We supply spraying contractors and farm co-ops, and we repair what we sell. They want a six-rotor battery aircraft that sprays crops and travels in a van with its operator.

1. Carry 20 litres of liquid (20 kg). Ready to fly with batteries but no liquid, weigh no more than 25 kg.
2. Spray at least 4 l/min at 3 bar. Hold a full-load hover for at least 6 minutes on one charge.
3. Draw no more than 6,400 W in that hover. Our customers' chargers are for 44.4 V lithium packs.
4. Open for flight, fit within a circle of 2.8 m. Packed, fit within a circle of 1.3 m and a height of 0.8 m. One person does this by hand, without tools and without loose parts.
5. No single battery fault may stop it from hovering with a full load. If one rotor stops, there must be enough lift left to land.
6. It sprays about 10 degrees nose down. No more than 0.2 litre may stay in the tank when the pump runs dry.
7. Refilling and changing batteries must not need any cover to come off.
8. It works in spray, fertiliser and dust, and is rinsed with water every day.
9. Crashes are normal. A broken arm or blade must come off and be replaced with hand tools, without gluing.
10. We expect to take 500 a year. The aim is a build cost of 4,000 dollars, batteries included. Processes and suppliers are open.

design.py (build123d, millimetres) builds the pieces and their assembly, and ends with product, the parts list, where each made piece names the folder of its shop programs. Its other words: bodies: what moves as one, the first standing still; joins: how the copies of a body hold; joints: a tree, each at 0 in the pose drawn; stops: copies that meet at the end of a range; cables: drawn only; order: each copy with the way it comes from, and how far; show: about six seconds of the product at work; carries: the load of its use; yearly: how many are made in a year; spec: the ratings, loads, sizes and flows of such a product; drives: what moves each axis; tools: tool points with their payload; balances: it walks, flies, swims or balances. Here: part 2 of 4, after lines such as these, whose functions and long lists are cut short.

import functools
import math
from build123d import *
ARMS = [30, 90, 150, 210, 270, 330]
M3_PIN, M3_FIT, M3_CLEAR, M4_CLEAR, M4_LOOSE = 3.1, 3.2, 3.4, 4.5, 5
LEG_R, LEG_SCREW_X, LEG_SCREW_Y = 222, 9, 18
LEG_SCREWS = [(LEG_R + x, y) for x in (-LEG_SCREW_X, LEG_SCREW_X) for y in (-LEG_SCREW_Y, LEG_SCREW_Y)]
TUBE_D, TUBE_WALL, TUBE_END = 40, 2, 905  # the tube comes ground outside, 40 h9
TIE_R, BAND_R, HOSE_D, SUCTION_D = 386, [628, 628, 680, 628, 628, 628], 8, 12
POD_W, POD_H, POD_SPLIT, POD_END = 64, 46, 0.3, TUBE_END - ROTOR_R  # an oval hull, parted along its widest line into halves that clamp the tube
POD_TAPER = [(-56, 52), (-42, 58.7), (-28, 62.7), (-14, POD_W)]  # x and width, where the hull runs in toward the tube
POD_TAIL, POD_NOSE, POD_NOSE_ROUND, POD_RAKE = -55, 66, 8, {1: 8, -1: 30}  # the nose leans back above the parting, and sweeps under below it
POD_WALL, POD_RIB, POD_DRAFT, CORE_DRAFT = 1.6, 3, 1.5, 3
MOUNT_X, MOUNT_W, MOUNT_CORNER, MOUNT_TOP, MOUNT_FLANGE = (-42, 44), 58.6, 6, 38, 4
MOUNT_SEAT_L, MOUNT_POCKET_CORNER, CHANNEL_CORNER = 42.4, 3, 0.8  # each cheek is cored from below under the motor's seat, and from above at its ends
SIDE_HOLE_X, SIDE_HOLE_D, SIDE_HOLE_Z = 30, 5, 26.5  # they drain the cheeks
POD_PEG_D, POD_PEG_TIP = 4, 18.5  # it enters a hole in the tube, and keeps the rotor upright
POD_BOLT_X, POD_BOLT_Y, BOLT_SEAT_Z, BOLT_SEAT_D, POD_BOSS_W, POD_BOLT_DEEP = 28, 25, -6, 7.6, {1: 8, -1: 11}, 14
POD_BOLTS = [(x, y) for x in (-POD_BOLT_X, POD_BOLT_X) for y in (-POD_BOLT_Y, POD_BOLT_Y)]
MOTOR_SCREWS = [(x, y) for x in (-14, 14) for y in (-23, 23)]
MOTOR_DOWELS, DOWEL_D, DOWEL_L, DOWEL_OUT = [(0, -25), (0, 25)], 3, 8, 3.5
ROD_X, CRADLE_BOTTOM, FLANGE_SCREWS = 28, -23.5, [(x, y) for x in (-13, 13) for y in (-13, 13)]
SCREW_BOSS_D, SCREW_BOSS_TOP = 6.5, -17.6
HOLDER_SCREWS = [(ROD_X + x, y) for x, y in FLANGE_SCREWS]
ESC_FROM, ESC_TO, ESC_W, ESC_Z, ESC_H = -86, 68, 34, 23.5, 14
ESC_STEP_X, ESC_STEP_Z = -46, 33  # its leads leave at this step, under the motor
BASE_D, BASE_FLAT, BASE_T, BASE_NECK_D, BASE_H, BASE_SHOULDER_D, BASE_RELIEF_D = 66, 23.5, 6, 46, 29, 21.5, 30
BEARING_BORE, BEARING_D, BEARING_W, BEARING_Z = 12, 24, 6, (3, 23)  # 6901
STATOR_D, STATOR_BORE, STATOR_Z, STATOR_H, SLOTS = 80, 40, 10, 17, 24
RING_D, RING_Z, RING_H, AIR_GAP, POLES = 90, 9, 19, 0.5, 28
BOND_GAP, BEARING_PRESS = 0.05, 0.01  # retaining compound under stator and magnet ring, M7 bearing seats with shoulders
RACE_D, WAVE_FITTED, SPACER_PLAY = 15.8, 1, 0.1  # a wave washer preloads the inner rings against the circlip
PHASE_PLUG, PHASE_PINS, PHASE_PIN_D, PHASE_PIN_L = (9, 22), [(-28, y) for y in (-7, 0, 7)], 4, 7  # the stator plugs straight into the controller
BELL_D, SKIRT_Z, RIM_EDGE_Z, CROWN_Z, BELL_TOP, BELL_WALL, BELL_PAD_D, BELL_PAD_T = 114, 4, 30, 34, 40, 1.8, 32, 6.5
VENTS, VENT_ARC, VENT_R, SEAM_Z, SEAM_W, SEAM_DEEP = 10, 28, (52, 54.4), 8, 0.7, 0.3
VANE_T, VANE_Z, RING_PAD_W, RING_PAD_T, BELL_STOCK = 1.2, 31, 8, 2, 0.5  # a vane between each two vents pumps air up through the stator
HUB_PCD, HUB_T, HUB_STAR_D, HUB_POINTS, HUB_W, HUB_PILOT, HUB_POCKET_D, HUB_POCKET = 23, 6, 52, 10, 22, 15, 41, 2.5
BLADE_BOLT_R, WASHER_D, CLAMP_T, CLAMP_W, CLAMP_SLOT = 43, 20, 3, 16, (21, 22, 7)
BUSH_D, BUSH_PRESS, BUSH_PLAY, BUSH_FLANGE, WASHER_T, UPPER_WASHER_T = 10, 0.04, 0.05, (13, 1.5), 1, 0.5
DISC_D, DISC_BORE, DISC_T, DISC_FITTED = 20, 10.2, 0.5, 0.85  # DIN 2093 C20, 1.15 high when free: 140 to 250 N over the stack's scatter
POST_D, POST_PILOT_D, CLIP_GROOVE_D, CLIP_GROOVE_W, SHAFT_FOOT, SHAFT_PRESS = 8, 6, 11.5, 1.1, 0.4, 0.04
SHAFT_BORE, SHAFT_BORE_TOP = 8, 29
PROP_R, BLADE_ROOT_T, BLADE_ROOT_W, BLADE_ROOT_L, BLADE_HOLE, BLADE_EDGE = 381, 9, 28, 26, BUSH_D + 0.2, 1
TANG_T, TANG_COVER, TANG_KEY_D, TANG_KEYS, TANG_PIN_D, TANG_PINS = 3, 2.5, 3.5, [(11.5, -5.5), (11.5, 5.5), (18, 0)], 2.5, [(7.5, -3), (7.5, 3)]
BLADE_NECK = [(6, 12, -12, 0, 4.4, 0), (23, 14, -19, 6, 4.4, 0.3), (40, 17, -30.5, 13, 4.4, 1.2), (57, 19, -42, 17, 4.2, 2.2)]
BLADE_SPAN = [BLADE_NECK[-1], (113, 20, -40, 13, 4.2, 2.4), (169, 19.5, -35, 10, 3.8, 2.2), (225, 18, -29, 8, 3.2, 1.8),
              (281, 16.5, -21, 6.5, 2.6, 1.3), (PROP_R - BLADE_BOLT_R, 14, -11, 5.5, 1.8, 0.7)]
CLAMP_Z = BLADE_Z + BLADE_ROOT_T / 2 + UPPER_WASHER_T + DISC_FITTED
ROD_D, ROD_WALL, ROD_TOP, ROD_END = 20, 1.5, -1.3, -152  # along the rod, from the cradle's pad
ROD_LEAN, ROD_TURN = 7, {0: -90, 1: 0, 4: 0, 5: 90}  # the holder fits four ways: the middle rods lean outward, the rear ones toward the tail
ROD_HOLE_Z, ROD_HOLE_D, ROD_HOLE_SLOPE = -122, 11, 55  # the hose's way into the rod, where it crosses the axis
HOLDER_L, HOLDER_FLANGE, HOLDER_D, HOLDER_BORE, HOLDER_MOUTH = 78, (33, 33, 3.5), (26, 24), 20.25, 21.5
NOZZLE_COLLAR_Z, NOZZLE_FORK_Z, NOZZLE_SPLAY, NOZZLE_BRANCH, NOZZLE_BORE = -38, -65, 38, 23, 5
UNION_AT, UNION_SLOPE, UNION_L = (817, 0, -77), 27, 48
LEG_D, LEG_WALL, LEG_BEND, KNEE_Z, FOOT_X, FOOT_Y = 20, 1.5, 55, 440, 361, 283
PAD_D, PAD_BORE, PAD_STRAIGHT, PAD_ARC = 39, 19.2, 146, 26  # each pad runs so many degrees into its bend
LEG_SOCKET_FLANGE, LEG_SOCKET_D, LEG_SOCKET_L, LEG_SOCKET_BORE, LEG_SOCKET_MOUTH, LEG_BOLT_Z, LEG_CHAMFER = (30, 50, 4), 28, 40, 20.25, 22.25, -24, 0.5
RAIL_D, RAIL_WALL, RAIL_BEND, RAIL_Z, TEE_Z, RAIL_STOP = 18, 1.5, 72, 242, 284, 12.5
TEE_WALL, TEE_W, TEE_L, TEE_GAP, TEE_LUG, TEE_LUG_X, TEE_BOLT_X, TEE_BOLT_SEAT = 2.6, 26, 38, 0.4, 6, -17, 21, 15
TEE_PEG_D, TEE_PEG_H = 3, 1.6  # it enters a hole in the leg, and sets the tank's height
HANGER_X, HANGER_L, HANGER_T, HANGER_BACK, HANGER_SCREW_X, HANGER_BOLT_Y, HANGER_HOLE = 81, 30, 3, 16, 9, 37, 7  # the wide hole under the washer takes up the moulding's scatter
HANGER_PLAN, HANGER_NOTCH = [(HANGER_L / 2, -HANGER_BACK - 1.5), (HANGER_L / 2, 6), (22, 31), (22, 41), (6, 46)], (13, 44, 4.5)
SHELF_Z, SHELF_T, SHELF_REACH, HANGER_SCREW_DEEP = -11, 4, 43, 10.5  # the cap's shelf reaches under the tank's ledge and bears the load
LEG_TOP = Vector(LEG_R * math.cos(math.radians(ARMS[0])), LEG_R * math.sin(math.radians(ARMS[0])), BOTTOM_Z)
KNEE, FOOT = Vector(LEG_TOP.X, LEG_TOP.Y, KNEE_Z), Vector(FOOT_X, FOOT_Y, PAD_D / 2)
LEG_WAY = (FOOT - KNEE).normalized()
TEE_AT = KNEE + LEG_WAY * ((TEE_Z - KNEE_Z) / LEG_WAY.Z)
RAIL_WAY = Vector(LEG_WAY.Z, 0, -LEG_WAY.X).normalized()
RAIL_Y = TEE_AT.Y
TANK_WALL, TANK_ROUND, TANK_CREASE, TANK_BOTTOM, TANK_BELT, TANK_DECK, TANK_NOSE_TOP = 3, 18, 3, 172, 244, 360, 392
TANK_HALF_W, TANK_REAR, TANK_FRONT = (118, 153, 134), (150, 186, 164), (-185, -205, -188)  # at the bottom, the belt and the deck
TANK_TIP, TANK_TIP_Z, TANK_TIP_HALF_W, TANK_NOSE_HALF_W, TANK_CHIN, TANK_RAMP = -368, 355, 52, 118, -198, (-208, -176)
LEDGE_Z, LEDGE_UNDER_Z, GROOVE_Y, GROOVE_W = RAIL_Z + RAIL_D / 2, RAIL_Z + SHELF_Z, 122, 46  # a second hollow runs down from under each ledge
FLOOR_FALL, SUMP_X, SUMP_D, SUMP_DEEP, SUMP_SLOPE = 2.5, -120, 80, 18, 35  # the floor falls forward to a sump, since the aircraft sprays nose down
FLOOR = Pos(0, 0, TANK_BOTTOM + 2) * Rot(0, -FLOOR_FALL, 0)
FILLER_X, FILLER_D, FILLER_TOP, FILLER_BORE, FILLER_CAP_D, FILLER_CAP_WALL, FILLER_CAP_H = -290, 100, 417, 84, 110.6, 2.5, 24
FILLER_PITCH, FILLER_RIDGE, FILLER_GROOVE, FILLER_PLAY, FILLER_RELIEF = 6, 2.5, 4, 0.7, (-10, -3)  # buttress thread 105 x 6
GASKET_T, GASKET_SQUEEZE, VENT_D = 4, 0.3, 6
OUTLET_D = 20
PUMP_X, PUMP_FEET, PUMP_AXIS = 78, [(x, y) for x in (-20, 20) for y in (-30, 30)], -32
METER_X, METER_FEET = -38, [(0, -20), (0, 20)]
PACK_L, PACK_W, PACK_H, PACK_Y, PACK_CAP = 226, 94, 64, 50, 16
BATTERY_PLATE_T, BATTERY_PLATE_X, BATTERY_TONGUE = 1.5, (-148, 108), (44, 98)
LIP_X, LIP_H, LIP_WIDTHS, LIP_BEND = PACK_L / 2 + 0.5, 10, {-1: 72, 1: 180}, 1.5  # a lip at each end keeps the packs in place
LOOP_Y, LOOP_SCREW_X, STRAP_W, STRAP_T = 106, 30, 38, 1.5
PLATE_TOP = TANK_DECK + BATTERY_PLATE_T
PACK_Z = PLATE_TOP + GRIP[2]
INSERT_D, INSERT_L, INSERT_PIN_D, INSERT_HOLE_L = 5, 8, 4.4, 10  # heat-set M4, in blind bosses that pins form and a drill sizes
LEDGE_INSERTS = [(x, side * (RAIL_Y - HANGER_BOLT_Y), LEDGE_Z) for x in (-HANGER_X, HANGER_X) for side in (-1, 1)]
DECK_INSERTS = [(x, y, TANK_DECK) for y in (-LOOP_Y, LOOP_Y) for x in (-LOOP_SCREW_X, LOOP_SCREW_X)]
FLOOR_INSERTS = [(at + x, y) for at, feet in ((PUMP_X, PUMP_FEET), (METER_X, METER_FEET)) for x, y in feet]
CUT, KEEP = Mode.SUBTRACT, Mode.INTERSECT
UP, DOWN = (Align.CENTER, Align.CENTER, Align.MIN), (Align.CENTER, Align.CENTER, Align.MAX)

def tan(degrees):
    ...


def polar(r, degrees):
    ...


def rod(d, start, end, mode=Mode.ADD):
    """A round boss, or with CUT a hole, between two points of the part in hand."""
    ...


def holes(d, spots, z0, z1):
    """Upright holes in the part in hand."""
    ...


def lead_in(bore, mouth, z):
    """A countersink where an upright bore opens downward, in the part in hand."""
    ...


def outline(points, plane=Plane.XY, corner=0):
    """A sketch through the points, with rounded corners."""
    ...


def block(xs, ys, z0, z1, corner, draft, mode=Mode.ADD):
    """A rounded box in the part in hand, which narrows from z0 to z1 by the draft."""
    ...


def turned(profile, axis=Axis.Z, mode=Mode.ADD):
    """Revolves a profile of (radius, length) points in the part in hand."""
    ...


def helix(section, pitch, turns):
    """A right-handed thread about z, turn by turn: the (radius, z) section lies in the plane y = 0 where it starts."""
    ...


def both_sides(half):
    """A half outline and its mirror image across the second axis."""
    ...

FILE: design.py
# ================================================================ pods: their origin is where the rotor's axis meets the tube's
@functools.cache
def pod_hull(side, wall=0):
    """The hull's upper (1) or lower (-1) half as a solid; or with a wall the room in it, which runs on past the parting."""
    def oval(x, width):
        with BuildSketch(Plane.YZ.offset(x)) as section:
            Ellipse(width / 2 - wall, POD_H / 2 - wall)
        return section.sketch

    with BuildPart() as p:
        extrude(oval(*POD_TAPER[-1]), 2 * POD_NOSE)
        split(bisect_by=Plane((POD_NOSE, 0, 0), z_dir=(-1, 0, -side * tan(POD_RAKE[side]))).offset(wall))
        fillet(p.faces().filter_by(GeomType.PLANE).sort_by(Axis.X)[-1].edges(), POD_NOSE_ROUND - wall)
        loft([oval(*row) for row in POD_TAPER])
        split(bisect_by=Plane((POD_TAIL, 0, 0), z_dir=(1, 0, -side * tan(CORE_DRAFT))).offset(wall * POD_RIB / POD_WALL))
        split(bisect_by=Plane((0, 0, side * (POD_SPLIT - wall)), z_dir=(0, 0, side)))
    return p.part


def pod_ribs(side):
    """Leaves in the room in hand a saddle for the tube at each pair of bolts, with a boss for each bolt that runs out to the wall."""
    half, start, end = POD_BOSS_W[side] / 2, -side * POD_WALL, side * (POD_H / 2 + 1)
    for x in (-POD_BOLT_X, POD_BOLT_X):
        block((x - POD_RIB / 2, x + POD_RIB / 2), (-POD_W, POD_W), start, end, 0, -POD_DRAFT, CUT)
        for way in (-1, 1):
            block((x - half, x + half), (way * (POD_BOLT_Y - half), way * POD_W), start, end, half - 0.5, -POD_DRAFT, CUT)


def tube_seat():
    with BuildPart() as p:
        rod(TUBE_D, (POD_TAIL - 5, 0, 0), (POD_END, 0, 0))
    return p.part


def mount_cheeks(wall=0):
    """The block under the motor, less the controller's channel; or with a wall the room in it."""
    half, floor, top = MOUNT_W / 2 - wall, ESC_Z - wall, MOUNT_TOP - wall * MOUNT_FLANGE / POD_WALL
    with BuildPart() as p:
        block((MOUNT_X[0] + wall, MOUNT_X[1] - wall), (-half, half), POD_SPLIT - wall, top, MOUNT_CORNER - wall, POD_DRAFT)
        channel = ESC_W / 2 + 0.2 + wall
        flank = [(channel, floor), (channel + POD_H * tan(POD_DRAFT), floor + POD_H)]
        extrude(outline(both_sides(flank), Plane.YZ, CHANNEL_CORNER + wall), POD_NOSE, both=True, mode=CUT)
        for way in (-1, 1):
            xs = way * (MOUNT_SEAT_L / 2 - wall), way * POD_NOSE
            if wall:
                block(xs, (-POD_W, POD_W), floor, MOUNT_TOP, 0, -POD_DRAFT, CUT)
            else:
                rim = POD_WALL + (MOUNT_TOP - POD_SPLIT) * tan(POD_DRAFT)
                for side in (-1, 1):
                    block((xs[0], MOUNT_X[way > 0] - way * rim), (side * (channel + POD_WALL + 0.4), side * (half - rim)), MOUNT_TOP, floor, MOUNT_POCKET_CORNER, CORE_DRAFT, CUT)
    return p.part


def mount_casting():
    with BuildPart() as room:
        add(pod_hull(1, POD_WALL))
        add(mount_cheeks(POD_WALL))
        pod_ribs(1)
        add(tube_seat())
    with BuildPart() as p:
        add(pod_hull(1))
        add(mount_cheeks())
        add(room.part, mode=CUT)
        rod(POD_PEG_D, (0, 0, POD_PEG_TIP), (0, 0, ESC_Z - 1))
    return p.part


SIDE_HOLES = [(x, side) for x in (-SIDE_HOLE_X, SIDE_HOLE_X) for side in (-1, 1)]


def make_motor_mount():
    with BuildPart() as p:
        add(mount_casting())
        holes(4, POD_BOLTS, 0, POD_SPLIT + POD_BOLT_DEEP)
        holes(M4_CLEAR, MOTOR_SCREWS, ESC_Z, MOUNT_TOP)
        holes(DOWEL_D + 0.1, MOTOR_DOWELS, ESC_Z, MOUNT_TOP)
        for x, side in SIDE_HOLES:
            rod(SIDE_HOLE_D, (x, side * (POD_BOLT_Y - 1), SIDE_HOLE_Z), (x, side * POD_W, SIDE_HOLE_Z), CUT)
    return p.part


def bolt_seats(grow=0):
    """The cored pockets for the pod bolts' heads."""
    r, deep = BOLT_SEAT_D / 2 + grow, BOLT_SEAT_Z - CRADLE_BOTTOM
    with BuildPart() as p:
        with Locations(*[(x, y, BOLT_SEAT_Z + grow) for x, y in POD_BOLTS]):
            Cone(r + deep * tan(POD_DRAFT), r, deep, align=DOWN)
    return p.part


def cradle_casting():
    half = HOLDER_FLANGE[0] / 2
    with BuildPart() as room:
        add(pod_hull(-1, POD_WALL))
        pod_ribs(-1)
        with Locations(*[(x, y, SCREW_BOSS_TOP) for x, y in HOLDER_SCREWS]):
            Cone(SCREW_BOSS_D / 2 + 0.3, SCREW_BOSS_D / 2, SCREW_BOSS_TOP - CRADLE_BOTTOM, align=DOWN, mode=CUT)
        add(tube_seat())
    with BuildPart() as p:
        add(pod_hull(-1))
        block((ROD_X - half, ROD_X + half), (-half, half), CRADLE_BOTTOM, CRADLE_BOTTOM / 2, 4, -CORE_DRAFT)  # the pad for a rod holder
        add(room.part, mode=CUT)
        add(bolt_seats(), mode=CUT)
    return p.part


def make_pod_cradle():
    with BuildPart() as p:
        add(cradle_casting())
        holes(M4_CLEAR, POD_BOLTS, BOLT_SEAT_Z - 1, 0)
        holes(3, HOLDER_SCREWS, CRADLE_BOTTOM, SCREW_BOSS_TOP)
    return p.part


def make_speed_controller():
    with BuildPart() as p:
        with Locations((ESC_FROM, 0, ESC_Z)):
            Box(ESC_TO - ESC_FROM, ESC_W, ESC_H, align=(Align.MIN, Align.CENTER, Align.MIN))
        fillet(p.edges().filter_by(Axis.Z), 3)
        chamfer(p.edges().filter_by(Plane.XY), 1)
        with Locations((ESC_STEP_X, 0, ESC_STEP_Z)):
            Box(ESC_TO - ESC_FROM, ESC_W, ESC_H, align=(Align.MAX, Align.CENTER, Align.MIN), mode=CUT)
        holes(PHASE_PIN_D, PHASE_PINS, ESC_Z + ESC_H - PHASE_PIN_L - 0.5, MOUNT_TOP)
    return p.part


# ================================================================ motors: their origin is the middle of the mount's top
R_SEAT, R_SHOULDER, R_STATOR = (BEARING_D - BEARING_PRESS) / 2, BASE_SHOULDER_D / 2, (STATOR_BORE - BOND_GAP) / 2
BASE_OUTSIDE = [(R_SEAT + 3, BASE_H), (R_SEAT + 3, STATOR_Z + STATOR_H), (R_STATOR - 0.5, STATOR_Z + STATOR_H), (R_STATOR, STATOR_Z + STATOR_H - 0.5), (R_STATOR, STATOR_Z),
                (BASE_NECK_D / 2, STATOR_Z), (BASE_NECK_D / 2, BASE_T), (BASE_D / 2 - 0.5, BASE_T), (BASE_D / 2, BASE_T - 0.5), (BASE_D / 2, 0)]
BASE_UPPER_SEAT = [(R_SEAT + 0.4, BASE_H), (R_SEAT, BASE_H - 0.4), (R_SEAT, BEARING_Z[1]), (R_SHOULDER, BEARING_Z[1])]
BASE_LOWER_SEAT = [(R_SEAT + 0.4, 0), (R_SEAT, 0.4), (R_SEAT, BEARING_Z[0] + BEARING_W), (R_SHOULDER, BEARING_Z[0] + BEARING_W)]
BASE_RELIEF = (BEARING_Z[0] + BEARING_W + 2.5, BEARING_Z[1] - 2.5)
BEARING_SPACER_D, BEARING_SPACER_BORE, BEARING_SPACER_L = 15, BEARING_BORE + 0.1, BEARING_Z[1] - BEARING_Z[0] - BEARING_W - SPACER_PLAY


def make_bearing_spacer():
    return make_ring(BEARING_SPACER_D, BEARING_SPACER_BORE, BEARING_SPACER_L)


def make_motor_base():
    low, high = BASE_RELIEF
    with BuildPart() as p:
        turned(BASE_OUTSIDE + BASE_LOWER_SEAT + BASE_UPPER_SEAT[::-1])
        holes(BASE_RELIEF_D, [(0, 0)], low, high)
        Box(2 * BASE_FLAT, BASE_D, BASE_H, align=UP, mode=KEEP)  # the flats let air in, and one takes the stator's plug
        holes(4, MOTOR_SCREWS, 0, BASE_T)
        holes(DOWEL_D - 0.02, MOTOR_DOWELS, 0, BASE_T)
    return p.part


@functools.cache
def make_stator_core():
    with BuildPart() as p:
        with BuildSketch(Plane.XY.offset(STATOR_Z)):
            Circle(STATOR_D / 2)
            with PolarLocations(0, SLOTS):
                Polygon(*[(x, y) for y, x in both_sides([(1.4, 25), (3.1, 38), (1, 38.6), (1, 41)])], align=None, mode=CUT)
            Circle(STATOR_BORE / 2, mode=CUT)
        extrude(amount=STATOR_H)
    return p.part


def make_stator_winding():
    with BuildPart() as p:
        low, high = STATOR_Z - 3, STATOR_Z + STATOR_H + 3
        turned([(26, low + 1), (27, low), (36, low), (37.5, low + 1.5), (37.5, high - 1.5), (36, high), (27, high), (26, high - 1)])
        add(make_stator_core(), mode=CUT)
        with BuildSketch():  # air passes between the coils
            with PolarLocations(0, SLOTS):
                Polygon(*[(x, y) for y, x in both_sides([(0.4, 27.5), (0.9, 38)])], align=None)
        extrude(amount=BELL_TOP, mode=CUT)
    return p.part


def make_phase_plug():
    """Moulded onto the winding's ends; its pins point down."""
    low = ESC_Z + ESC_H - MOUNT_TOP
    with BuildPart() as p:
        with Locations((-BASE_FLAT, 0, low)):
            Box(*PHASE_PLUG, STATOR_Z - 3 - low, align=(Align.MAX, Align.CENTER, Align.MIN))
        for x, y in PHASE_PINS:
            rod(PHASE_PIN_D, (x, y, low), (x, y, low - PHASE_PIN_L))
        chamfer(p.edges().group_by(Axis.Z)[0], 0.8)
    return p.part


def make_magnet_ring():
    with BuildPart() as p:
        with BuildSketch(Plane.XY.offset(RING_Z)):
            Circle(RING_D / 2)
            Circle(STATOR_D / 2 + AIR_GAP, mode=CUT)
            with PolarLocations(STATOR_D / 2 + AIR_GAP, POLES):
                Rectangle(5, 1.6, mode=CUT)
        extrude(amount=RING_H)
    return p.part


R_BELL, R_RING, R_PAD, R_NOSE = BELL_D / 2, (RING_D + BOND_GAP) / 2, BELL_PAD_D / 2, 7.8
BELL_NOSE_Z = BEARING_Z[1] + BEARING_W + WAVE_FITTED
HUB_SCREWS = [polar(HUB_PCD / 2, a) for a in (45, 135, 225, 315)]


def bell_crown(r):
    """Height of the bell's conical top."""
    return CROWN_Z + (VENT_R[0] - r) * (BELL_TOP - 1 - CROWN_Z) / (VENT_R[0] - R_PAD)


def bell_outside(stock=0):
    return [(R_PAD - 0.5, BELL_TOP + stock), (R_PAD, BELL_TOP - 1), (VENT_R[0], CROWN_Z), (R_BELL - 0.5, RIM_EDGE_Z), (R_BELL, SKIRT_Z)]


def bell_inside(stock=0):
    """From the skirt's edge inward, along the crown to the hub. With stock: as cast."""
    return [(R_BELL - BELL_WALL + 0.3, SKIRT_Z), (VENT_R[1], RIM_EDGE_Z - 0.6), (VENT_R[0] - 0.4, CROWN_Z - BELL_WALL), (R_PAD + 1, bell_crown(R_PAD + 1) - BELL_WALL),
            (R_PAD, BELL_TOP - BELL_PAD_T), (R_NOSE + 0.3, BELL_TOP - BELL_PAD_T), (R_NOSE, BELL_NOSE_Z - stock)]


def bell_room(stock=0):
    """What the core leaves under the bell. Each vane runs from the hub to the skirt, and carries a pad for the magnet ring; the air leaves between the pads."""
    pad, rib = RING_PAD_W / 2, VANE_T / 2
    plan = [(x, y) for y, x in both_sides([(pad, R_RING - BELL_STOCK), (pad, R_RING + RING_PAD_T), (rib, R_RING + RING_PAD_T), (rib, R_BELL)])]
    with BuildPart() as vane:
        extrude(outline(plan, Plane.XY.offset(RING_Z)), BELL_TOP - RING_Z, taper=-2)
        extrude(outline([(x, y) for y, x in both_sides([(rib, R_PAD - 1), (rib, R_RING)])], Plane.XY.offset(VANE_Z)), BELL_TOP - VANE_Z, taper=-4.5)
    with BuildPart() as p:
        turned([(0, SKIRT_Z), *bell_inside(stock), (0, BELL_NOSE_Z - stock)])
        with PolarLocations(0, VENTS, start_angle=(VENT_ARC + 360 / VENTS) / 2):
            add(vane.part, mode=CUT)
    return p.part


def bell_vents():
    with BuildPart() as p:
        for k in range(VENTS):
            slot = outline([(VENT_R[0] + 0.3, RIM_EDGE_Z - 3), (VENT_R[1] - 0.2, RIM_EDGE_Z - 3), (VENT_R[1] + 0.1, BELL_TOP), (VENT_R[0] - 0.1, BELL_TOP)], Plane.XZ)
            revolve(Rot(0, 0, 360 * k / VENTS) * slot, Axis.Z, VENT_ARC)
    return p.part


MAGNET_SEAT = [(R_RING + 0.4, RING_Z), (R_RING, RING_Z + 0.4), (R_RING, RING_Z + RING_H)]
SEAM_D = 2 * (R_BELL - SEAM_DEEP)


def make_motor_bell():
    with BuildPart() as p:
        turned([(0, BELL_TOP), *bell_outside(), (0, SKIRT_Z)])
        add(bell_room(), mode=CUT)
        add(bell_vents(), mode=CUT)
        turned([(R_PAD, RING_Z), *MAGNET_SEAT, (R_PAD, RING_Z + RING_H)], mode=CUT)
        turned([(SEAM_D / 2, SEAM_Z), (R_BELL, SEAM_Z), (R_BELL, SEAM_Z + SEAM_W), (SEAM_D / 2, SEAM_Z + SEAM_W)], mode=CUT)
        holes(BEARING_BORE, [(0, 0)], SKIRT_Z, BELL_TOP)
        holes(4, HUB_SCREWS, BELL_NOSE_Z, BELL_TOP)
    return p.part


R_SHAFT, R_PILOT_HUB, SHAFT_TOP = BEARING_BORE / 2, HUB_PILOT / 2 - 0.03, CLAMP_Z + CLAMP_T + 0.4
SHAFT_LOWER = [(R_SHAFT - 0.4, SHAFT_FOOT), (R_SHAFT, SHAFT_FOOT + 0.4), (R_SHAFT, BELL_NOSE_Z + 0.2), (R_SHAFT + SHAFT_PRESS / 2, BELL_NOSE_Z + 0.8),
               (R_SHAFT + SHAFT_PRESS / 2, BELL_TOP), (R_PILOT_HUB, BELL_TOP), (R_PILOT_HUB, BELL_TOP + HUB_T)]
SHAFT_UPPER = [(POST_PILOT_D / 2 - 0.4, SHAFT_TOP), (POST_PILOT_D / 2, SHAFT_TOP - 0.4), (POST_PILOT_D / 2, CLAMP_Z), (POST_D / 2, CLAMP_Z), (POST_D / 2, BELL_TOP + HUB_T)]


def make_motor_shaft():
    with BuildPart() as p:
        turned([(0, SHAFT_BORE_TOP + SHAFT_BORE / 2 * tan(20)), (SHAFT_BORE / 2, SHAFT_BORE_TOP), (SHAFT_BORE / 2, SHAFT_FOOT), *SHAFT_LOWER, *SHAFT_UPPER[::-1], (0, SHAFT_TOP)])
        low, high = BEARING_Z[0] - CLIP_GROOVE_W, BEARING_Z[0]  # DIN 471, 12 mm
        turned([(CLIP_GROOVE_D / 2, low), (BEARING_D / 2, low), (BEARING_D / 2, high), (CLIP_GROOVE_D / 2, high)], mode=CUT)
    return p.part


def make_circlip():
    with BuildPart() as p:
        with BuildSketch():
            with Locations((-0.3, 0)):
                Circle(7.5)
            with Locations((6.3, -2), (6.3, 2)):
                Circle(1.4)
            Circle(CLIP_GROOVE_D / 2, mode=CUT)
            Rectangle(BEARING_D, 1.2, align=(Align.MIN, Align.CENTER), mode=CUT)
        extrude(amount=-1)
    return p.part


BLADE_BOLTS = [(-BLADE_BOLT_R, 0), (BLADE_BOLT_R, 0)]


def hub_outline():
    with BuildSketch() as plan:
        Circle(HUB_STAR_D / 2)
        with PolarLocations(HUB_STAR_D / 2 + 6, HUB_POINTS):
            Circle(9, mode=CUT)
        SlotCenterToCenter(2 * BLADE_BOLT_R, HUB_W)
        Circle(HUB_PILOT / 2 + 0.1, mode=CUT)
        with Locations((-26, 0), (26, 0)):
            SlotOverall(16, 9, mode=CUT)
    return plan.sketch


def make_hub_plate():
    with BuildPart() as p:
        extrude(hub_outline(), HUB_T)
        holes(M4_CLEAR, HUB_SCREWS, 0, HUB_T)
        holes(HUB_POCKET_D, [(0, 0)], HUB_T - HUB_POCKET, HUB_T)
        holes(BUSH_D, BLADE_BOLTS, 0, HUB_T)
    return p.part


def clamp_outline():
    slot_x, slot_l, slot_w = CLAMP_SLOT
    with BuildSketch() as plan:
        Rectangle(2 * BLADE_BOLT_R, CLAMP_W)
        with Locations(*BLADE_BOLTS):
            Circle(WASHER_D / 2)
        with Locations((-slot_x, 0), (slot_x, 0)):
            SlotOverall(slot_l, slot_w, mode=CUT)
        Circle(POST_PILOT_D / 2 + 0.15, mode=CUT)
    return plan.sketch


def make_blade_clamp():
    with BuildPart() as p:
        extrude(clamp_outline(), CLAMP_T)
        holes(BUSH_D, BLADE_BOLTS, 0, CLAMP_T)
    return p.part


BUSH_L, R_JOURNAL, R_BUSH_SEAT = CLAMP_Z + CLAMP_T - BELL_TOP, (BUSH_D - BUSH_PLAY) / 2, (BUSH_D + BUSH_PRESS) / 2
BUSH_OUTSIDE = [(R_JOURNAL - 0.3, BUSH_L), (R_JOURNAL, BUSH_L - 0.3), (R_JOURNAL, HUB_T), (R_BUSH_SEAT, HUB_T - 0.5), (R_BUSH_SEAT, 0), (BUSH_FLANGE[0] / 2, 0), (BUSH_FLANGE[0] / 2, -BUSH_FLANGE[1])]


def make_blade_bush():
    """Its origin lies on the hub plate's underside; it is tapped M6."""
    return make_round([(3, BUSH_L), *BUSH_OUTSIDE, (3, -BUSH_FLANGE[1])])


def make_disc_spring():
    inner, outer, rise = DISC_BORE / 2, DISC_D / 2, DISC_FITTED - DISC_T
    return make_round([(inner, rise), (outer - 0.5, 0), (outer, 0), (outer, DISC_T), (inner + 0.5, DISC_FITTED), (inner, DISC_FITTED)])


def blade_line(row, sense, side):
    """Points from the leading to the trailing edge on the upper (1) or lower (-1) face, or the middle (0)."""
    x, lead, trail, twist, thick, camber = row
    points = []
    for t in (0, 0.05, 0.15, 0.3, 0.5, 0.75, 1):
        y = lead + (trail - lead) * t
        half = BLADE_EDGE / 2 + (thick - BLADE_EDGE) / 2 * 2.6 * math.sqrt(t) * (1 - t)
        points.append((x, sense * y, y * tan(twist) + 4 * camber * t * (1 - t) + side * half))
    return points


def blade_section(row, sense):
    upper, lower = blade_line(row, sense, 1), blade_line(row, sense, -1)
    along = list(range(len(upper)))
    return Face(Wire([Edge.make_spline(upper, parameters=along), Edge.make_line(upper[-1], lower[-1]), Edge.make_spline(lower[::-1], parameters=along), Edge.make_line(lower[0], upper[0])]))


def blade_root(inset=0):
    with BuildSketch() as plan:
        with Locations(((BLADE_ROOT_L - BLADE_ROOT_W / 2) / 2, 0)):
            SlotOverall(BLADE_ROOT_L + BLADE_ROOT_W / 2 - 2 * inset, BLADE_ROOT_W - 2 * inset)
    return plan.sketch


def tang_outline():
    with BuildSketch() as plan:
        add(blade_root(TANG_COVER))
        Circle(BLADE_HOLE / 2, mode=CUT)
        with Locations(*TANG_KEYS):
            Circle(TANG_KEY_D / 2, mode=CUT)
    return plan.sketch


def make_blade_tang():
    """It is moulded into the root, which keys through its holes; together they bear 2.5 kN at full thrust."""
    with BuildPart() as p:
        extrude(tang_outline(), TANG_T / 2, both=True)
    return p.part


def blade_body(sense):
    """The blade with its tang, and the holes that the mould's pins leave."""
    with BuildPart() as p:
        extrude(blade_root(), BLADE_ROOT_T / 2, both=True, taper=2)
        for rows in (BLADE_NECK, BLADE_SPAN):
            loft([blade_section(row, sense) for row in rows])
        holes(BLADE_HOLE, [(0, 0)], -BLADE_ROOT_T, BLADE_ROOT_T)
        holes(TANG_PIN_D, TANG_PINS, TANG_T / 2, BLADE_ROOT_T)
        holes(TANG_PIN_D, TANG_PINS, -BLADE_ROOT_T, -TANG_T / 2)
    return p.part


def make_blade(sense):
    """Its origin is the middle of the bolt hole; sense 1 turns anticlockwise."""
    with BuildPart() as p:
        add(blade_body(sense))
        add(make_blade_tang(), mode=CUT)
    return p.part


def make_blade_ccw():
    return make_blade(1)


def make_blade_cw():
    return make_blade(-1)


# ================================================================ nozzles
HOLDER_FACE = Rot(0, ROD_LEAN, 0)  # the face that lies on the cradle's pad


def rod_holder_body():
    """Its post hangs along -z, and its flange is set off square."""
    length, width, thick = HOLDER_FLANGE
    plan = [both_sides([(length / 2 - inset, inset - width / 2), (length / 2 - inset, width / 2 - inset)]) for inset in (0, 0.15)]
    with BuildPart() as p:
        turned([(0, 3), (HOLDER_D[0] / 2, 3), (HOLDER_D[1] / 2, -HOLDER_L), (0, -HOLDER_L)])
        for turn in (0, 90):  # gussets between the screws
            loft([Rot(0, 0, turn) * outline(both_sides([(reach, -half), (reach, half)]), Plane.XY.offset(z)) for reach, half, z in ((length / 2 - 1, 1.3, 3), (11, 0.9, -34))])
        split(bisect_by=Plane(HOLDER_FACE), keep=Keep.BOTTOM)
        loft([HOLDER_FACE * outline(plan[0], corner=3.5), Pos(0, 0, -thick / math.cos(math.radians(ROD_LEAN))) * HOLDER_FACE * outline(plan[1], corner=3.35)])
    return p.part


def make_rod_holder():
    with BuildPart() as p:
        add(rod_holder_body())
        holes(HOLDER_BORE, [(0, 0)], -HOLDER_L, 3)
        lead_in(HOLDER_BORE, HOLDER_MOUTH, -HOLDER_L)
        with Locations(*[HOLDER_FACE * Pos(x, y) for x, y in FLANGE_SCREWS]):
            Cylinder(M3_CLEAR / 2, 2 * HOLDER_FLANGE[2] + 1, mode=CUT)
    return p.part


ROD_L = ROD_TOP - ROD_END
ROD_HOLE = Pos(0, 0, ROD_HOLE_Z - ROD_END) * Rot(0, ROD_HOLE_SLOPE - 90, 0)  # z looks out along the hose


def make_drop_rod():
    with BuildPart() as p:
        with BuildSketch():
            Circle(ROD_D / 2)
            Circle(ROD_D / 2 - ROD_WALL, mode=CUT)
        extrude(amount=ROD_L)
        with Locations(ROD_HOLE):
            Cylinder(ROD_HOLE_D / 2, 2 * ROD_D, align=UP, mode=CUT)
    return p.part


def make_rod_grommet():
    """A sleeve grommet; its origin is where the hose meets the rod's axis."""
    r = ROD_HOLE_D / 2 + 0.2
    return make_round([(HOSE_D / 2, 7), (r - 0.5, 7), (r, 8), (r, 28), (r + 1, 28), (r + 1, 30), (HOSE_D / 2, 30)])


NOZZLE_OUTLETS = [Pos(0, 0, NOZZLE_FORK_Z) * Rot(180 + side * NOZZLE_SPLAY, 0, 0) * Pos(0, 0, NOZZLE_BRANCH) for side in (-1, 1)]
NOZZLE_SCREW = (-15.5, 4.5, 8)


def make_nozzle_body():
    """A twin nozzle holder with its anti-drip valve; its origin lies at the rod's end."""
    with BuildPart() as p:
        collar = [(r, NOZZLE_COLLAR_Z - down) for r, down in ((11, 0), (16, 1), (16, 7), (14.5, 8), (14.5, 11), (16, 12), (16, 17), (12, 19))]
        turned([(0, 14), (6.5, 14), (6.5, 0), (ROD_D / 2, 0), (ROD_D / 2, 15), (12.5, 15), (12.5, -3), (11, -5), *collar, (12, NOZZLE_FORK_Z - 3), (0, NOZZLE_FORK_Z - 6)])
        with Locations((-15.2, 0, NOZZLE_SCREW[2])):
            Box(8, 2 * NOZZLE_SCREW[1], 10)
        with Locations((-15, 0, 8.5)):
            Box(12, 1, 15, mode=CUT)
        for d, x0, x1 in ((20, 0, 13), (31, 13, 17), (27, 17, 31), (16, 31, 41)):
            rod(d, (x0, 0, -17), (x1, 0, -17))
        for a in range(0, 360, 45):
            y, z = polar(13.5, a)
            rod(3, (17, y, z - 17), (30, y, z - 17))
        for outlet in NOZZLE_OUTLETS:
            rod(19, (0, 0, NOZZLE_FORK_Z), outlet.position)
        for outlet in NOZZLE_OUTLETS:
            rod(NOZZLE_BORE, (0, 0, NOZZLE_FORK_Z + 1), (outlet * Pos(0, 0, 1)).position, CUT)
        holes(NOZZLE_BORE + 0.5, [(0, 0)], NOZZLE_FORK_Z - 2, 1)
        holes(HOSE_D, [(0, 0)], 0, 15)  # push-in port
        x, y, z = NOZZLE_SCREW
        rod(M3_CLEAR, (x, 0, z), (x, y, z), CUT)
        rod(3, (x, 0, z), (x, -y, z), CUT)
    return p.part


def make_nozzle_cap():
    with BuildPart() as p:
        turned([(9.5, -5), (13, -5), (13, 10), (9.5, 15), (8.5, 24), (1, 24), (1, 21), (NOZZLE_BORE / 2, 19), (NOZZLE_BORE / 2, 0), (9.5, 0)])
        with PolarLocations(13, 6):
            with Locations((0, 0, 2.5)):
                Box(4, 4, 14)
        with Locations((0, 0, 24)):
            Box(2, 20, 3, mode=CUT)
    return p.part

def make_hose_union():
    """A push-in union along x, less its collars."""
    half = UNION_L / 2 - 4
    with BuildPart() as p:
        turned([(r, x) for x, r in both_sides([(half, HOSE_D / 2), (half, 7.5), (5, 7.5), (3, 6)])], Axis.X)
    return p.part


def make_union_collar():
    with BuildPart() as p:
        turned([(HOSE_D / 2, 0), (6, 0), (6, 1.5), (7.5, 1.5), (7.5, 4), (HOSE_D / 2, 4)], Axis.X)
    return p.part


TEE_REACH = 20


def make_hose_tee():
    """Its run lies along z and its branch along x."""
    with BuildPart() as p:
        for d, mode in ((15, Mode.ADD), (HOSE_D, CUT)):
            rod(d, (0, 0, -TEE_REACH), (0, 0, TEE_REACH), mode)
            rod(d - 0.2 * (mode == Mode.ADD), (0, 0, 0), (TEE_REACH, 0, 0), mode)
    return p.part


# ================================================================ landing gear
def make_leg_socket():
    with BuildPart() as p:
        add(leg_socket_body())
        holes(LEG_SOCKET_BORE, [(0, 0)], -LEG_SOCKET_L, 0)
        lead_in(LEG_SOCKET_BORE, LEG_SOCKET_MOUTH, -LEG_SOCKET_L)
        rod(M4_CLEAR, (-LEG_SOCKET_D, 0, LEG_BOLT_Z), (LEG_SOCKET_D, 0, LEG_BOLT_Z), CUT)
    return p.part


LEG_BOLT_SEAT = 14.5


def leg_socket_body():
    with BuildPart() as p:
        with BuildSketch():
            RectangleRounded(*LEG_SOCKET_FLANGE[:2], 5)
        extrude(amount=-LEG_SOCKET_FLANGE[2], taper=2)
        turned([(0, -1), (LEG_SOCKET_D / 2, -1), (LEG_SOCKET_D / 2 - 0.75, -LEG_SOCKET_L), (0, -LEG_SOCKET_L)])
        reach = LEG_SOCKET_FLANGE[1] / 2 - 1
        loft([outline(both_sides([(1.6, -reach), (1.6, reach)]), Plane.XY.offset(-1)), outline(both_sides([(1.1, -12), (1.1, 12)]), Plane.XY.offset(-30))])
        lean = 0.2  # pads for the cross bolt
        loft([outline(both_sides([(LEG_BOLT_SEAT + lean, -5), (LEG_BOLT_SEAT + lean, 5)]), Plane.XY.offset(-1)),
              outline(both_sides([(LEG_BOLT_SEAT - lean / 3, -4.5), (LEG_BOLT_SEAT - lean / 3, 4.5)]), Plane.XY.offset(LEG_BOLT_Z - 6))])
        holes(M4_CLEAR, [(r - LEG_R, y) for r, y in LEG_SCREWS], -LEG_SOCKET_FLANGE[2], 0)
    return p.part


def mirrored_path(half):
    return half + [Vector(-q.X, q.Y, q.Z) for q in reversed(half)]


LOOP_PATH = mirrored_path([LEG_TOP, KNEE, FOOT])
RAIL_PATH = mirrored_path([TEE_AT + RAIL_WAY * RAIL_STOP, TEE_AT + RAIL_WAY * ((RAIL_Z - TEE_Z) / RAIL_WAY.Z)])
LEG_BOLT_WAYS = [Vector(*polar(1, a)) for a in (ARMS[0], ARMS[2])]


def bent_tube(points, radius, d, wall):
    with BuildPart() as p:
        with BuildLine() as path:
            bends = []
            for a, b, c in zip(points, points[1:], points[2:]):
                back, on = (a - b).normalized(), (c - b).normalized()
                reach = radius / tan(back.get_angle(on) / 2)
                bends.append((b + back * reach, b + on * reach))
                TangentArc(*bends[-1], tangent=-back)
            for start, end in zip([points[0]] + [bend[1] for bend in bends], [bend[0] for bend in bends] + [points[-1]]):
                Line(start, end)
        with BuildSketch(Plane(points[0], z_dir=points[1] - points[0])):
            Circle(d / 2)
            Circle(d / 2 - wall, mode=CUT)
        sweep(path=path.wire())
    return p.part


def make_landing_loop():
    with BuildPart() as p:
        add(bent_tube(LOOP_PATH, LEG_BEND, LEG_D, LEG_WALL))
        chamfer(p.edges().group_by(Axis.Z)[-1].sort_by(SortBy.LENGTH)[-2:], LEG_CHAMFER)
        for tee in TEE[:2]:
            with Locations(tee):
                Cylinder(M3_CLEAR / 2, 2 * LEG_D, mode=CUT)
        for top, way in zip((LOOP_PATH[0], LOOP_PATH[-1]), LEG_BOLT_WAYS):
            middle = top + Vector(0, 0, LEG_BOLT_Z)
            rod(M4_CLEAR, middle - way * LEG_D, middle + way * LEG_D, CUT)
    return p.part


HANGER_PINS = [(-HANGER_X, RAIL_Y), (HANGER_X, RAIL_Y)]  # a bolt through each hanger keeps it from turning on the rail


def make_tank_rail():
    with BuildPart() as p:
        add(bent_tube(RAIL_PATH, RAIL_BEND, RAIL_D, RAIL_WALL))
        for tee in TEE[:2]:
            with Locations(tee * Pos(TEE_BOLT_X)):
                Cylinder(M3_CLEAR / 2, 2 * RAIL_D, mode=CUT)
        holes(M3_CLEAR, HANGER_PINS, RAIL_Z - RAIL_D, RAIL_Z + RAIL_D)
    return p.part


PAD_X = FOOT_X - LEG_BEND * tan(LEG_WAY.get_angle(Vector(-1, 0, 0)) / 2)  # where the skid's bend starts


def make_skid_pad():
    """Its origin lies where the bend starts; this runs toward +x and rises toward +z."""
    with BuildPart() as p:
        with BuildSketch(Plane.YZ, mode=Mode.PRIVATE) as section:
            Circle(PAD_D / 2)
            Circle(PAD_BORE / 2, mode=CUT)
        extrude(section.sketch, -PAD_STRAIGHT)
        revolve(section.sketch, Axis((0, 0, LEG_BEND), (0, -1, 0)), PAD_ARC)
    return p.part


def tee_bores():
    """The room for the leg, less the peg that enters it, and for the rail's end."""
    with BuildPart() as p:
        rod(LEG_D, (0, -TEE_L, 0), (0, TEE_L, 0))
        with Locations((0, 0, LEG_D / 2 - TEE_PEG_H)):
            Cone(TEE_PEG_D / 2 - 0.2, TEE_PEG_D / 2, TEE_PEG_H, align=UP, mode=CUT)
        turned([(0, RAIL_STOP - 0.4), (RAIL_D / 2, RAIL_STOP), (RAIL_D / 2, TEE_L + 20), (0, TEE_L + 20)], Axis.X)
    return p.part


def tee_casting():
    """Either half of a tee. The leg runs along y and the rail along x; one screw shuts the lug, and the other goes through the rail."""
    back, leg_r = TEE_LUG_X - 5, LEG_D / 2 + TEE_WALL
    plan = [(x, y) for y, x in both_sides([(5, back), (TEE_W / 2, -leg_r - 1), (TEE_W / 2, TEE_L)])]
    with BuildPart() as p:
        rod(2 * leg_r, (0, -TEE_W, 0), (0, TEE_W, 0))
        rod(RAIL_D + 2 * TEE_WALL, (0, 0, 0), (TEE_L + 1, 0, 0))
        Box(-back, TEE_W, 2 * TEE_LUG, align=(Align.MAX, Align.CENTER, Align.CENTER))
        with Locations((TEE_BOLT_X, 0, TEE_BOLT_SEAT)):
            Cone(4.2, 3.6, 7, align=DOWN)
        extrude(outline(plan, Plane.XY.offset(TEE_GAP)), LEG_D, dir=(0, 0, 1), taper=1.5, mode=KEEP)
        add(tee_bores(), mode=CUT)
    return p.part


def tee_half(hole):
    with BuildPart() as p:
        add(tee_casting())
        holes(hole, [(TEE_LUG_X, 0), (TEE_BOLT_X, 0)], 0, LEG_D)
    return p.part


def make_tee_cap():
    return tee_half(M3_CLEAR)


def make_tee_body():
    return tee_half(3)


# The hangers' origin lies on the rail's axis, and y points to the tank. The tank's hollow ledge is nipped between the hanger and the cap's shelf.
R_RAIL, SHELF_BOTTOM = RAIL_D / 2, SHELF_Z - SHELF_T
HANGER_SCREWS = [(x, -(HANGER_BACK + R_RAIL) / 2) for x in (-HANGER_SCREW_X, HANGER_SCREW_X)]


def make_tank_hanger():
    """The plate that lies on the rail and on the ledge; z = 0 is its underside."""
    x, y, r = HANGER_NOTCH
    with BuildPart() as p:
        with BuildSketch():
            add(outline(both_sides(HANGER_PLAN), corner=2))
            with Locations((-x, y), (x, y)):
                Circle(r, mode=CUT)
        extrude(amount=HANGER_T)
        holes(M3_CLEAR, [*HANGER_SCREWS, (0, 0)], 0, HANGER_T)
        holes(HANGER_HOLE, [(0, HANGER_BOLT_Y)], 0, HANGER_T)
    return p.part


def hanger_cap_section():
    with BuildSketch(Plane.YZ) as section:
        add(outline([(-HANGER_BACK, R_RAIL), (-HANGER_BACK, SHELF_Z + 3), (-R_RAIL, SHELF_BOTTOM), (SHELF_REACH, SHELF_BOTTOM), (SHELF_REACH, SHELF_Z), (R_RAIL + 9, SHELF_Z),
                     (R_RAIL + 2.5, 0), (-R_RAIL + 2, 0), (-R_RAIL + 2, R_RAIL)], corner=0.5))
        Circle(R_RAIL, mode=CUT)
        Rectangle(RAIL_D, RAIL_D, align=(Align.CENTER, Align.MIN), mode=CUT)
    return section.sketch


def make_hanger_cap():
    with BuildPart() as p:
        extrude(hanger_cap_section(), HANGER_L / 2, both=True)
        holes(3, HANGER_SCREWS, R_RAIL - HANGER_SCREW_DEEP, R_RAIL)
        holes(3, [(0, 0)], SHELF_BOTTOM, 0)
    return p.part


# ================================================================ tank
def pebble(faces, inside, radius, wall):
    """The solid within flat faces, each given by three points, with all edges rounded; drawn in by the wall."""
    with BuildPart() as p:
        with Locations(inside):
            Box(900, 900, 900)
        for a, b, c in ([Vector(q) for q in face] for face in faces):
            normal = (b - a).cross(c - a).normalized()
            normal *= math.copysign(1, normal.dot(Vector(inside) - a))
            split(bisect_by=Plane(a + normal * radius, z_dir=normal))
        offset(amount=radius - wall, kind=Kind.ARC)
    return p.part


def level(z):
    return (0, 0, z), (1, 0, z), (0, 1, z)


def across(a, b):
    """The face through two (x, z) points that runs along y."""
    return (a[0], 0, a[1]), (b[0], 0, b[1]), (a[0], 1, a[1])


def left_and_right(*face):
    return [face, [(x, -y, z) for x, y, z in face]]


INSERT_PLACES = [Pos(q) for q in LEDGE_INSERTS + DECK_INSERTS] + [FLOOR * Pos(x, y) * Rot(180, 0, 0) for x, y in FLOOR_INSERTS]
OUTLET = FLOOR * Pos(SUMP_X, 0, -SUMP_DEEP)


CAP_Z, NECK_THREAD_Z, NECK_FLANK = FILLER_TOP + (1 - GASKET_SQUEEZE) * GASKET_T, FILLER_TOP - 19, tan(10)
NECK_RIDGE = [(FILLER_D / 2 + out, NECK_THREAD_Z + up) for out, up in ((-0.4, -0.4 * NECK_FLANK), (FILLER_RIDGE, FILLER_RIDGE * NECK_FLANK), (FILLER_RIDGE, 1.9), (-0.4, 3.4))]


def ledge_groove(z, way, wall):
    """A hollow in the tank's side that runs up or down from a ledge."""
    half = GROOVE_W / 2 + 0.6 * wall
    with BuildPart() as p:
        extrude(outline(both_sides([(half, GROOVE_Y - wall), (half + 25, GROOVE_Y + 50 - wall)]), Plane.XY.offset(z - way * wall), 8 + wall), TANK_DECK, dir=(0, 0, way))
        fillet(p.edges().group_by(Axis.Z)[::way][0], 3 + wall)
    return p.part


def sump(wall):
    """It hangs from the floor, and stands a little into the tank."""
    r, low, high = SUMP_D / 2 - wall / math.cos(math.radians(SUMP_SLOPE)), wall - SUMP_DEEP, wall + 2
    with BuildPart() as p:
        turned([(0, low), (r + low * tan(SUMP_SLOPE), low), (r + high * tan(SUMP_SLOPE), high), (0, high)])
        fillet(p.edges().filter_by(GeomType.CIRCLE).sort_by(Axis.Z)[0], 8 - wall)
    return p.part


@functools.cache
def tank_body(wall=0):
    """The tank as a solid, or with a wall the room in it."""
    heights = TANK_BOTTOM, TANK_BELT, TANK_DECK
    main = [[(FLOOR * Pos(q)).position for q in level(0)], level(TANK_DECK)]
    for k in (0, 1):
        main += [across((end[k], heights[k]), (end[k + 1], heights[k + 1])) for end in (TANK_REAR, TANK_FRONT)]
        main += left_and_right((0, TANK_HALF_W[k], heights[k]), (1, TANK_HALF_W[k], heights[k]), (0, TANK_HALF_W[k + 1], heights[k + 1]))
    nose = [level(TANK_NOSE_TOP), level(TANK_BOTTOM + 8), across((TANK_TIP, 0), (TANK_TIP, 1)), across((TANK_TIP, TANK_TIP_Z), (TANK_CHIN, TANK_BOTTOM)),
            across((TANK_RAMP[0], TANK_NOSE_TOP), (TANK_RAMP[1], TANK_DECK)), across((-140, 0), (-140, 1)),
            *left_and_right((TANK_TIP, TANK_TIP_HALF_W, TANK_DECK), (TANK_FRONT[2], TANK_NOSE_HALF_W, TANK_DECK), (TANK_FRONT[2], TANK_NOSE_HALF_W, TANK_BELT)),
            *left_and_right((0, TANK_NOSE_HALF_W - 8, 0), (1, TANK_NOSE_HALF_W - 8, 0), (0, TANK_NOSE_HALF_W - 8, 1))]
    with BuildPart() as pocket:  # a pin, or with a wall the boss that melts onto it
        turned([(0, -1), (INSERT_PIN_D / 2 + wall, -1), (INSERT_PIN_D / 2 + wall, INSERT_HOLE_L + wall), (0, INSERT_HOLE_L + wall)])
        fillet(pocket.edges().group_by(Axis.Z)[-1], 1 + 1.07 * wall)
    with BuildPart() as neck:
        r, flare, foot, top = FILLER_D / 2 - wall, 2 + 0.6 * wall, TANK_NOSE_TOP - wall, FILLER_TOP - wall
        turned([(0, foot - 1), (r + flare + 1, foot - 1), (r, foot + flare), (r, top), (0, top)])
    lobes = pebble(main, (0, 0, TANK_BELT), TANK_ROUND, wall), pebble(nose, (-220, 0, 300), TANK_ROUND - 4, wall)
    with BuildPart() as p:
        for lobe in lobes:
            add(lobe)
        fillet([edge for edge in new_edges(*lobes, combined=p.part) if all(lobe.shell().distance_to(edge @ 0.5) < 0.001 for lobe in lobes)], TANK_CREASE + wall)
        with Locations(*[Pos(x, 0) * Rot(0, 0, a) for x in (-HANGER_X, HANGER_X) for a in (0, 180)]):
            add(ledge_groove(LEDGE_Z, 1, wall), mode=CUT)
            add(ledge_groove(LEDGE_UNDER_Z, -1, wall), mode=CUT)
        add(FLOOR * Pos(SUMP_X) * sump(wall))
        fillet(p.edges(Select.NEW), TANK_CREASE + wall)
        add(Pos(FILLER_X) * neck.part)
        if not wall:
            for turn in helix(NECK_RIDGE, FILLER_PITCH, 2):
                add(Pos(FILLER_X) * Rot(0, 0, 180) * turn)
        with Locations(*INSERT_PLACES):
            add(Rot(180, 0, 0) * pocket.part, mode=CUT)
    return p.part


def make_tank():
    with BuildPart() as p:
        add(tank_body())
        add(tank_body(TANK_WALL), mode=CUT)
        holes(FILLER_BORE, [(FILLER_X, 0)], FILLER_TOP - 2 * TANK_WALL, FILLER_TOP)
        with Locations(OUTLET):
            Cylinder(OUTLET_D / 2, 4 * TANK_WALL, mode=CUT)
        with Locations(*INSERT_PLACES):
            Cylinder(INSERT_D / 2, 2 * (INSERT_L + 1), mode=CUT)
    return p.part


FILLER_CAP_SKIRT = FILLER_CAP_H - FILLER_CAP_WALL
R_CAP_CREST, R_CAP_ROOT = FILLER_D / 2 + FILLER_PLAY, FILLER_D / 2 + FILLER_RIDGE + FILLER_PLAY
CAP_RUN_OUT = 3  # the relief slopes, so that the thread ends blunt
CAP_GROOVE_Z = NECK_THREAD_Z + FILLER_PLAY * NECK_FLANK - 0.03 - CAP_Z - FILLER_PITCH  # the lower wall, where it starts; it bears on the neck's ridge


def filler_cap_room():
    with BuildPart() as p:
        turned([(0, 4), (10, 4), (10.5, 0), (R_CAP_CREST - 0.2, 0), (R_CAP_CREST + 0.05, FILLER_RIDGE - FILLER_CAP_SKIRT), (R_CAP_ROOT + 0.2, -FILLER_CAP_SKIRT), (0, -FILLER_CAP_SKIRT)])
    return p.part


def filler_cap_moulding():
    r = FILLER_CAP_D / 2
    with BuildPart() as p:
        turned([(0, 6.5), (12.5, 6.5), (13, FILLER_CAP_WALL), (r - 2.5, FILLER_CAP_WALL), (r - 0.3, 1), (r, -FILLER_CAP_SKIRT), (0, -FILLER_CAP_SKIRT)])
        with PolarLocations(r - 0.3, 18):
            with Locations((0, 0, -FILLER_CAP_SKIRT)):
                Cone(1.8, 1.5, FILLER_CAP_SKIRT, align=UP)
        add(filler_cap_room(), mode=CUT)
        holes(VENT_D, [(0, 0)], 0, 7)
    return p.part


def make_filler_cap():
    """Its origin is the middle of the face that presses the gasket."""
    def groove(low, high, r):
        return [(R_CAP_CREST - 1, low), (r, low), (r, high), (R_CAP_CREST - 1, high)]

    with BuildPart() as p:
        add(filler_cap_moulding())
        turned([(R_CAP_CREST - 1, FILLER_RELIEF[0] - CAP_RUN_OUT), *groove(*FILLER_RELIEF, R_CAP_ROOT + 0.1)[1:]], mode=CUT)
        for turn in helix(groove(CAP_GROOVE_Z, CAP_GROOVE_Z + FILLER_GROOVE, R_CAP_ROOT), FILLER_PITCH, 3):  # cut on the lathe, for want of an unscrewing core
            add(Rot(0, 0, 180) * turn, mode=CUT)
    return p.part


def make_tank_insert():
    return make_round([(2, 0), (INSERT_D / 2, 0), (INSERT_D / 2, -INSERT_L), (2, -INSERT_L)])


def make_vent_valve():
    """Its origin lies on the cap's top."""
    r = VENT_D / 2
    return make_round([(1, 1.2), (r + 2, 1.2), (r + 2.5, 0), (r, 0), (r, -FILLER_CAP_WALL), (r + 0.7, -FILLER_CAP_WALL), (r - 0.3, -4), (1.8, -10), (1, -10)])


def make_ring(outside, bore, thick):
    with BuildPart() as p:
        with BuildSketch():
            Circle(outside / 2)
            Circle(bore / 2, mode=CUT)
        extrude(amount=thick)
    return p.part


def make_cap_gasket():
    return make_ring(2 * R_CAP_CREST + 0.2, FILLER_BORE, GASKET_T)


def battery_plate_plan(reach):
    """Its outline with the slots, and a tab for each lip that reaches so far."""
    (front, rear), (inner, outer) = BATTERY_PLATE_X, BATTERY_TONGUE
    ear_x, ear_y = LOOP_SCREW_X + 8, LOOP_Y + 7
    half = [(inner, -rear), (inner, front), (outer, front), (outer, -ear_x), (ear_y, -ear_x), (ear_y, ear_x), (outer, ear_x), (outer, rear)]
    with BuildSketch() as plan:
        add(outline([(x, y) for y, x in both_sides(half)], corner=6))
        for side, width in LIP_WIDTHS.items():
            with Locations((side * reach / 2, 0)):
                Rectangle(reach, width)
        for side in (-1, 1):
            with Locations(*[(x, side * PACK_Y) for x in range(-77, 78, 22)]):
                SlotOverall(76, 12, rotation=side * 60, mode=CUT)
        with Locations(*[q[:2] for q in DECK_INSERTS]):  # slots take up the moulding's scatter
            SlotOverall(M4_LOOSE + 2.5, M4_LOOSE, rotation=90, mode=CUT)
    return plan.sketch


def make_battery_plate():
    t, heel = BATTERY_PLATE_T, LIP_X - LIP_BEND
    with BuildPart() as p:
        extrude(battery_plate_plan(heel), t)
        for side, width in LIP_WIDTHS.items():
            with BuildSketch(Plane.XZ) as lip:
                add(outline([(side * x, z) for x, z in ((heel - 1, 0), (LIP_X + t, 0), (LIP_X + t, LIP_H), (LIP_X, LIP_H), (LIP_X, t), (heel - 1, t))]))
                fillet(lip.vertices().sort_by_distance((side * LIP_X, t))[0], LIP_BEND)
                fillet(lip.vertices().sort_by_distance((side * (LIP_X + t), 0))[0], LIP_BEND + t)
            extrude(amount=width / 2, both=True)
    return p.part


# ================================================================ bought units, by their outsides
def make_box(length, width, height, corner=3):
    with BuildPart() as p:
        with BuildSketch():
            RectangleRounded(length, width, corner)
        extrude(amount=height)
        chamfer(p.edges().group_by(Axis.Z)[-1], corner / 3)
    return p.part


def make_round(profile):
    with BuildPart() as p:
        turned(profile)
    return p.part


def make_battery():
    with BuildPart() as p:
        with BuildSketch(Plane.YZ.offset(PACK_CAP - PACK_L / 2)):
            RectangleRounded(PACK_W, PACK_H, 4, align=(Align.CENTER, Align.MIN))
        extrude(amount=PACK_L - PACK_CAP)
    return p.part


def make_battery_end():
    with BuildPart() as p:
        with BuildSketch(Plane.YZ.offset(-PACK_L / 2)):
            RectangleRounded(PACK_W + 3, PACK_H + 2, 8, align=(Align.CENTER, Align.MIN))
        extrude(amount=PACK_CAP)
        with BuildSketch(Plane.YZ.offset(-PACK_L / 2)):
            with Locations((0, 7)):
                RectangleRounded(PACK_W - 11, PACK_H - 12, 5, align=(Align.CENTER, Align.MIN))
        extrude(amount=2, mode=CUT)
    return p.part


LOOP_FOOT, LOOP_BAR = 2, (4, 7)


def make_footman_loop():
    half, (low, high) = STRAP_W / 2 + 1, LOOP_BAR
    with BuildPart() as p:
        with BuildSketch():
            with Locations((-LOOP_SCREW_X + 1, 0), (LOOP_SCREW_X - 1, 0)):
                SlotOverall(13, 10)
        extrude(amount=LOOP_FOOT)
        extrude(outline(both_sides([(half, low), (half, 0), (half + 5, 0), (half + 3, high)]), Plane.XZ), 3, both=True)
        holes(M4_LOOSE, [(-LOOP_SCREW_X, 0), (LOOP_SCREW_X, 0)], 0, LOOP_FOOT)
    return p.part


def make_battery_strap():
    """Over both packs, round the bar of each loop and back on itself."""
    side, top, (low, high), t = PACK_Y + PACK_W / 2, PACK_Z + PACK_H - PLATE_TOP, LOOP_BAR, STRAP_T
    inside = [(side - 2, top), (side + 0.3, top - 2), (LOOP_Y + 3, high), (LOOP_Y + 3, low), (LOOP_Y - 3, low), (LOOP_Y - 3, high + 8)]
    outside = [(LOOP_Y - 3 - t, high + 8), (LOOP_Y - 3 - t, low - t), (LOOP_Y + 3 + t, low - t), (LOOP_Y + 3 + t, high), (side + 0.3 + t, top - 1.3), (side - 1.4, top + t)]
    with BuildPart() as p:
        extrude(outline(both_sides(inside + outside), Plane.YZ), STRAP_W / 2, both=True)
    return p.part


PUMP_PORTS, FOOT_T = [(62, 0, PUMP_AXIS), (40, 38, PUMP_AXIS)], 4


def make_pump():
    """It hangs from its foot at z = 0: motor toward -x, head toward +x, inlet on the end and outlet at the side."""
    with BuildPart() as p:
        with BuildSketch():
            RectangleRounded(56, 74, 6)
        extrude(amount=-FOOT_T)
        Box(44, 24, 12, align=DOWN)
        for d, x0, x1 in ((50, -58, 0), (44, 0, 26), (54, 26, 52), (18, 52, PUMP_PORTS[0][0])):
            rod(d, (x0, 0, PUMP_AXIS), (x1, 0, PUMP_AXIS))
        x, y, z = PUMP_PORTS[1]
        rod(15, (x, 0, z), (x, y, z))
        rod(SUCTION_D - 3, (x - 6, 0, z), PUMP_PORTS[0], CUT)
        rod(HOSE_D - 2, (x, 0, z), (x, y, z), CUT)
        rod(44, (-58, 0, z), (-24, 0, z), CUT)
        rod(8.1, (-24, 0, z), (10, 0, z), CUT)
        holes(M4_LOOSE, PUMP_FEET, -FOOT_T, 0)
    return p.part


def make_pump_rotor():
    with BuildPart() as p:
        turned([(0, -57), (21.5, -57), (21.5, -24.5), (4, -24.5), (4, 10), (0, 10)], Axis.X)
    return p.part


METER_HALF = 28


def make_flow_meter():
    with BuildPart() as p:
        with BuildSketch():
            SlotOverall(52, 14, rotation=90)
        extrude(amount=-FOOT_T)
        Cylinder(15, 44, align=DOWN)
        for d, mode in ((16, Mode.ADD), (SUCTION_D - 3, CUT)):
            rod(d, (-METER_HALF, 0, PUMP_AXIS), (METER_HALF, 0, PUMP_AXIS), mode)
        holes(M4_LOOSE, METER_FEET, -FOOT_T, 0)
    return p.part


OUTLET_STEM, OUTLET_DROP, OUTLET_REACH = 15, PUMP_AXIS + SUMP_DEEP, 22
